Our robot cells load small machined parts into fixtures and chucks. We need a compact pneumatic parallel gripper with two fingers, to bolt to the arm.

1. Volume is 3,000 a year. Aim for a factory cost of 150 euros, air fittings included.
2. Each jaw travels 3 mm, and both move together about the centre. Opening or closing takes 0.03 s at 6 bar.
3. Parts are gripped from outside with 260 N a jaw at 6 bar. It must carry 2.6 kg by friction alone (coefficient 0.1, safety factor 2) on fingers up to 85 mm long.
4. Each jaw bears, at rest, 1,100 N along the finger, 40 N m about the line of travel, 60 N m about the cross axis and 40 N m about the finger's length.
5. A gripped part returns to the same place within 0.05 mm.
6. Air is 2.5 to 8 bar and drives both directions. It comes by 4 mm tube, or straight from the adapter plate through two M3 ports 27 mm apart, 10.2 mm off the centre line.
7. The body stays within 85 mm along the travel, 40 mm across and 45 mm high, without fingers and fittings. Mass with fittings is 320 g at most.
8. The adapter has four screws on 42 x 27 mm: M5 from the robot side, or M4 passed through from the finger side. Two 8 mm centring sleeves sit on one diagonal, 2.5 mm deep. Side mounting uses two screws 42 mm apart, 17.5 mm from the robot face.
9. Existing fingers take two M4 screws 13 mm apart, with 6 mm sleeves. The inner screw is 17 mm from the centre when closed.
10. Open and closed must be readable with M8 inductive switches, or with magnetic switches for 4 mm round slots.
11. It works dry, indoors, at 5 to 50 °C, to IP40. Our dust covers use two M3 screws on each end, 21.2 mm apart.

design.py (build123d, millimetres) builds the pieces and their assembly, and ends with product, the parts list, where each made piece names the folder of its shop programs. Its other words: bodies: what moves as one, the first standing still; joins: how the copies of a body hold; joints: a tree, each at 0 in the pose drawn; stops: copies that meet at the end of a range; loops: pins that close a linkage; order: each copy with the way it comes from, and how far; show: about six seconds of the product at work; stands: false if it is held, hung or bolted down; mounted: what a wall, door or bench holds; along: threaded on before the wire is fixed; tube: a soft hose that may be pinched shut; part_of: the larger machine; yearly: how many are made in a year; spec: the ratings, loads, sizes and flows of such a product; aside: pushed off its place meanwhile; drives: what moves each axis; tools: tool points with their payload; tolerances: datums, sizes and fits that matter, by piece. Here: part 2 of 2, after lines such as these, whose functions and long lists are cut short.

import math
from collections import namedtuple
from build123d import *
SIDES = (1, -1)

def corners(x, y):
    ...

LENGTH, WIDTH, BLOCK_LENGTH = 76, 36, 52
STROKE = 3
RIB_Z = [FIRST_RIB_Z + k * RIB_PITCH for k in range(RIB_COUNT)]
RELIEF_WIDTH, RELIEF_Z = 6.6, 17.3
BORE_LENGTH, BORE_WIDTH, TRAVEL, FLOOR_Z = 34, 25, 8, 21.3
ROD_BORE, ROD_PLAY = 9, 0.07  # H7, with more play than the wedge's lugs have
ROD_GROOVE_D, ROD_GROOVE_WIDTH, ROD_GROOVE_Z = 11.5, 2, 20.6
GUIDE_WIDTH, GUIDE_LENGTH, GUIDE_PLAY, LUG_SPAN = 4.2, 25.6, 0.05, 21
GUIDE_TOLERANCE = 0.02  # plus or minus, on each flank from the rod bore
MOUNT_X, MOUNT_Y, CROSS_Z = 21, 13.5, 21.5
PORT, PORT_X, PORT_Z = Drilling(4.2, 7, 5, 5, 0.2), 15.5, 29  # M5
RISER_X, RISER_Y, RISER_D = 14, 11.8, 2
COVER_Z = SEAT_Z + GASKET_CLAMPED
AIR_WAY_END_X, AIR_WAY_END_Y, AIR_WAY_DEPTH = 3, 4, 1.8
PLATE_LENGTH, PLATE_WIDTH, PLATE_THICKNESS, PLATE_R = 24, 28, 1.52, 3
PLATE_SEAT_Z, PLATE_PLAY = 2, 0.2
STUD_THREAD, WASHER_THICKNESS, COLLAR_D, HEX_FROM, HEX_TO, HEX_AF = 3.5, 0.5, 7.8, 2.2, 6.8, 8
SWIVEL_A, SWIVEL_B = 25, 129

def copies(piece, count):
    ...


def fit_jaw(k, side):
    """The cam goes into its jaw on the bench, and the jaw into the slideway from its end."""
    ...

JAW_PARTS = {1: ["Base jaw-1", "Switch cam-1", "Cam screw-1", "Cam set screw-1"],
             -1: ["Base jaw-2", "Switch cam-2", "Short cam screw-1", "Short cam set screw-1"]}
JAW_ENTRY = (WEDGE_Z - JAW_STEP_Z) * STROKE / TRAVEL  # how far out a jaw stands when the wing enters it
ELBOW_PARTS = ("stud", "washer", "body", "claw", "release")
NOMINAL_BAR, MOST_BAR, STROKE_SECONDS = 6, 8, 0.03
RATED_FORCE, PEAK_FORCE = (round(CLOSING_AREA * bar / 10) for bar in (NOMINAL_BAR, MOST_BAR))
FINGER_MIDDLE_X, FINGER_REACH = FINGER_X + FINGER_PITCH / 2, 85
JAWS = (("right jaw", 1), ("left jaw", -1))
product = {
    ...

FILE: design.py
    # Supply: air at 2.5 to 8 bar from a 5/2 valve on the robot; there are no wires, boards or brakes on board.
    # Opening: black tube, port A, riser, groove in the cover, cover side of the piston (430 N at 6 bar).
    # Closing: blue tube, port B, riser, gallery, rod side (391 N; x 8/3 x 0.55 for friction = 570 N of grip on 20 mm fingers, rated 520).
    "drives": [{"joint": "piston", "by": ["Housing-1", "Piston-1"], "rated": RATED_FORCE, "peak": PEAK_FORCE, "speed": round(TRAVEL / STROKE_SECONDS), "brake": False}],
    "tools": [{"on": "Base jaw-1", "at": [0, 0, -FINGER_REACH], "payload_kg": 2.6}],
    # Seals, cylinder, rod, lugs, slopes and slideway go together with NLGI 2 lithium grease.
    "order": [
        {"put": ["Housing-1"]},
        {"put": ["Air plug-3", "Purge plug-1"], "from": [0, -1, 0], "travel": 8},
        {"put": ["Rod seal-1"], "from": [0, 0, 1], "travel": 25},
        *fit_jaw(1, 1),
        *fit_jaw(2, -1),
        # The jaws wait at their entry place. In one straight push the rod centres the wedge, the lugs clock it, and the wings draw the jaws in.
        {"put": ["Wedge hook-1"], "from": [0, 0, -1], "travel": 35, "aside": {part: [side * JAW_ENTRY, 0, 0] for side in SIDES for part in JAW_PARTS[side]}},
        {"group": "piston", "steps": [
            {"put": ["Piston-1"]},
            {"put": copies("Magnet", 2), "from": [0, 0, 1], "travel": 5},
            {"put": ["Piston seal-1"], "from": [0, 0, 1], "travel": 8},
            {"put": ["Rod end seal-1"], "from": [0, 0, -1], "travel": 6}]},
        {"put": ["@piston"], "from": [0, 0, 1], "travel": 15},
        {"put": ["Piston screw-1"], "from": [0, 0, 1], "travel": 20},
        {"put": ["Cover gasket-1"], "from": [0, 0, 1], "travel": 10},
        {"put": ["Cover-1"], "from": [0, 0, 1], "travel": 10},
        {"put": copies("Cover screw", 4), "from": [0, 0, 1], "travel": 14},
        {"put": copies("Air plug", 2), "from": [0, 0, 1], "travel": 6},
        {"put": ["Top plate-1"], "from": [0, 0, -1], "travel": 6},
        {"put": copies("Plate screw", 4), "from": [0, 0, -1], "travel": 8},
        {"put": ["Sensor bracket-1"], "from": [1, 0, 0], "travel": 16},
        {"put": ["Bracket screw-1", "Bracket screw-2"], "from": [1, 0, 0], "travel": 20},
        {"put": ["Sensor bracket-2"], "from": [-1, 0, 0], "travel": 16},
        {"put": ["Bracket screw-3", "Bracket screw-4"], "from": [-1, 0, 0], "travel": 20},
        {"put": copies("Clamp plug", 2), "from": [0, 0, 1], "travel": 16},  # then the screws across the slits are drawn tight
        {"put": ["Label-1"], "from": [0, -1, 0], "travel": 5},
        *[{"put": [f"Elbow {part}-{k}" for part in ELBOW_PARTS], "from": [0, -1, 0], "travel": 8} for k in (1, 2)],
        *[{"put": [tube], "from": [math.cos(math.radians(swivel)), 0, math.sin(math.radians(swivel))], "travel": 13}
          for tube, swivel in (("Opening tube-1", SWIVEL_A), ("Closing tube-1", SWIVEL_B))],
    ],
    "show": [
        {"move": {"piston": TRAVEL}, "seconds": 1.5}, {"move": {"piston": 0}, "seconds": 1.5},
        {"move": {"piston": TRAVEL}, "seconds": 0.75}, {"move": {"piston": 0}, "seconds": 0.75},
        {"move": {"piston": TRAVEL}, "seconds": 0.75}, {"move": {"piston": 0}, "seconds": 0.75},
    ],
    # The guide slot is finished in one set-up with its datums: the top plate's seat, the rod bore and the port face
    "tolerances": {"Housing": {
        "general": "ISO 2768-mK",
        "datums": [[0, (GUIDE_LENGTH + PLATE_WIDTH) / 4, PLATE_SEAT_Z], [0, 0, (RELIEF_Z + ROD_GROOVE_Z) / 2], [MOUNT_X, -WIDTH / 2, RIB_Z[1]]],
        "features": [{"at": [x, y, RIB_Z[1]], "place": GUIDE_TOLERANCE} for x, y in corners(GUIDE_WIDTH / 2, LUG_SPAN / 2)]}},
    "stands": False,  # in use it is bolted to the robot's adapter plate
    "mounted": ["Housing-1"],
    "part_of": "robot arm",
    "spec": {
        "grams": 291,
        "ip": 40,
        "mates": [["Housing-1", "M5"], ["Base jaw-1", "M4"], ["Base jaw-2", "M4"]],
        "work": [{"drive": "piston", "by": "fluid", "out": name, "travel": STROKE, "newtons": 260, "rated": RATED_FORCE / 2}
                 for name, side in JAWS],  # each jaw gets half of the piston's force
        "loads": [{"in": "Housing-1", "bar": MOST_BAR},
                  {"on": "Base jaw-1", "newtons": 1100, "way": [0, 0, -1], "at": [FINGER_MIDDLE_X, 0, 0]},
                  # a jaw's rated 40, 60 and 40 N m about x, y and z, each as a force at the end of the longest finger
                  *[{"on": "Base jaw-1", "newtons": round(1000 * moment / FINGER_REACH), "way": way, "at": at} for moment, way, at in (
                      (40, [0, 1, 0], [FINGER_MIDDLE_X, 0, -FINGER_REACH]), (60, [1, 0, 0], [FINGER_MIDDLE_X, 0, -FINGER_REACH]),
                      (40, [1, 0, 0], [FINGER_MIDDLE_X, FINGER_REACH, 0]))]],
        "flows": [  # each way ends in its side of the cylinder, and vents back through the same port
            {"of": "air", "bar": MOST_BAR, "in": [-PORT_X, -WIDTH / 2 - HEX_TO, PORT_Z], "out": [-(RISER_X + AIR_WAY_END_X) / 2, -(RISER_Y + AIR_WAY_END_Y) / 2, COVER_Z + AIR_WAY_DEPTH / 2], "bore": 1.5},
            {"of": "air", "bar": MOST_BAR, "in": [PORT_X, -WIDTH / 2 - HEX_TO, PORT_Z], "out": [ROD_BORE, 0, FLOOR_Z + TRAVEL / 2], "bore": 1.5},
        ],
    },
}
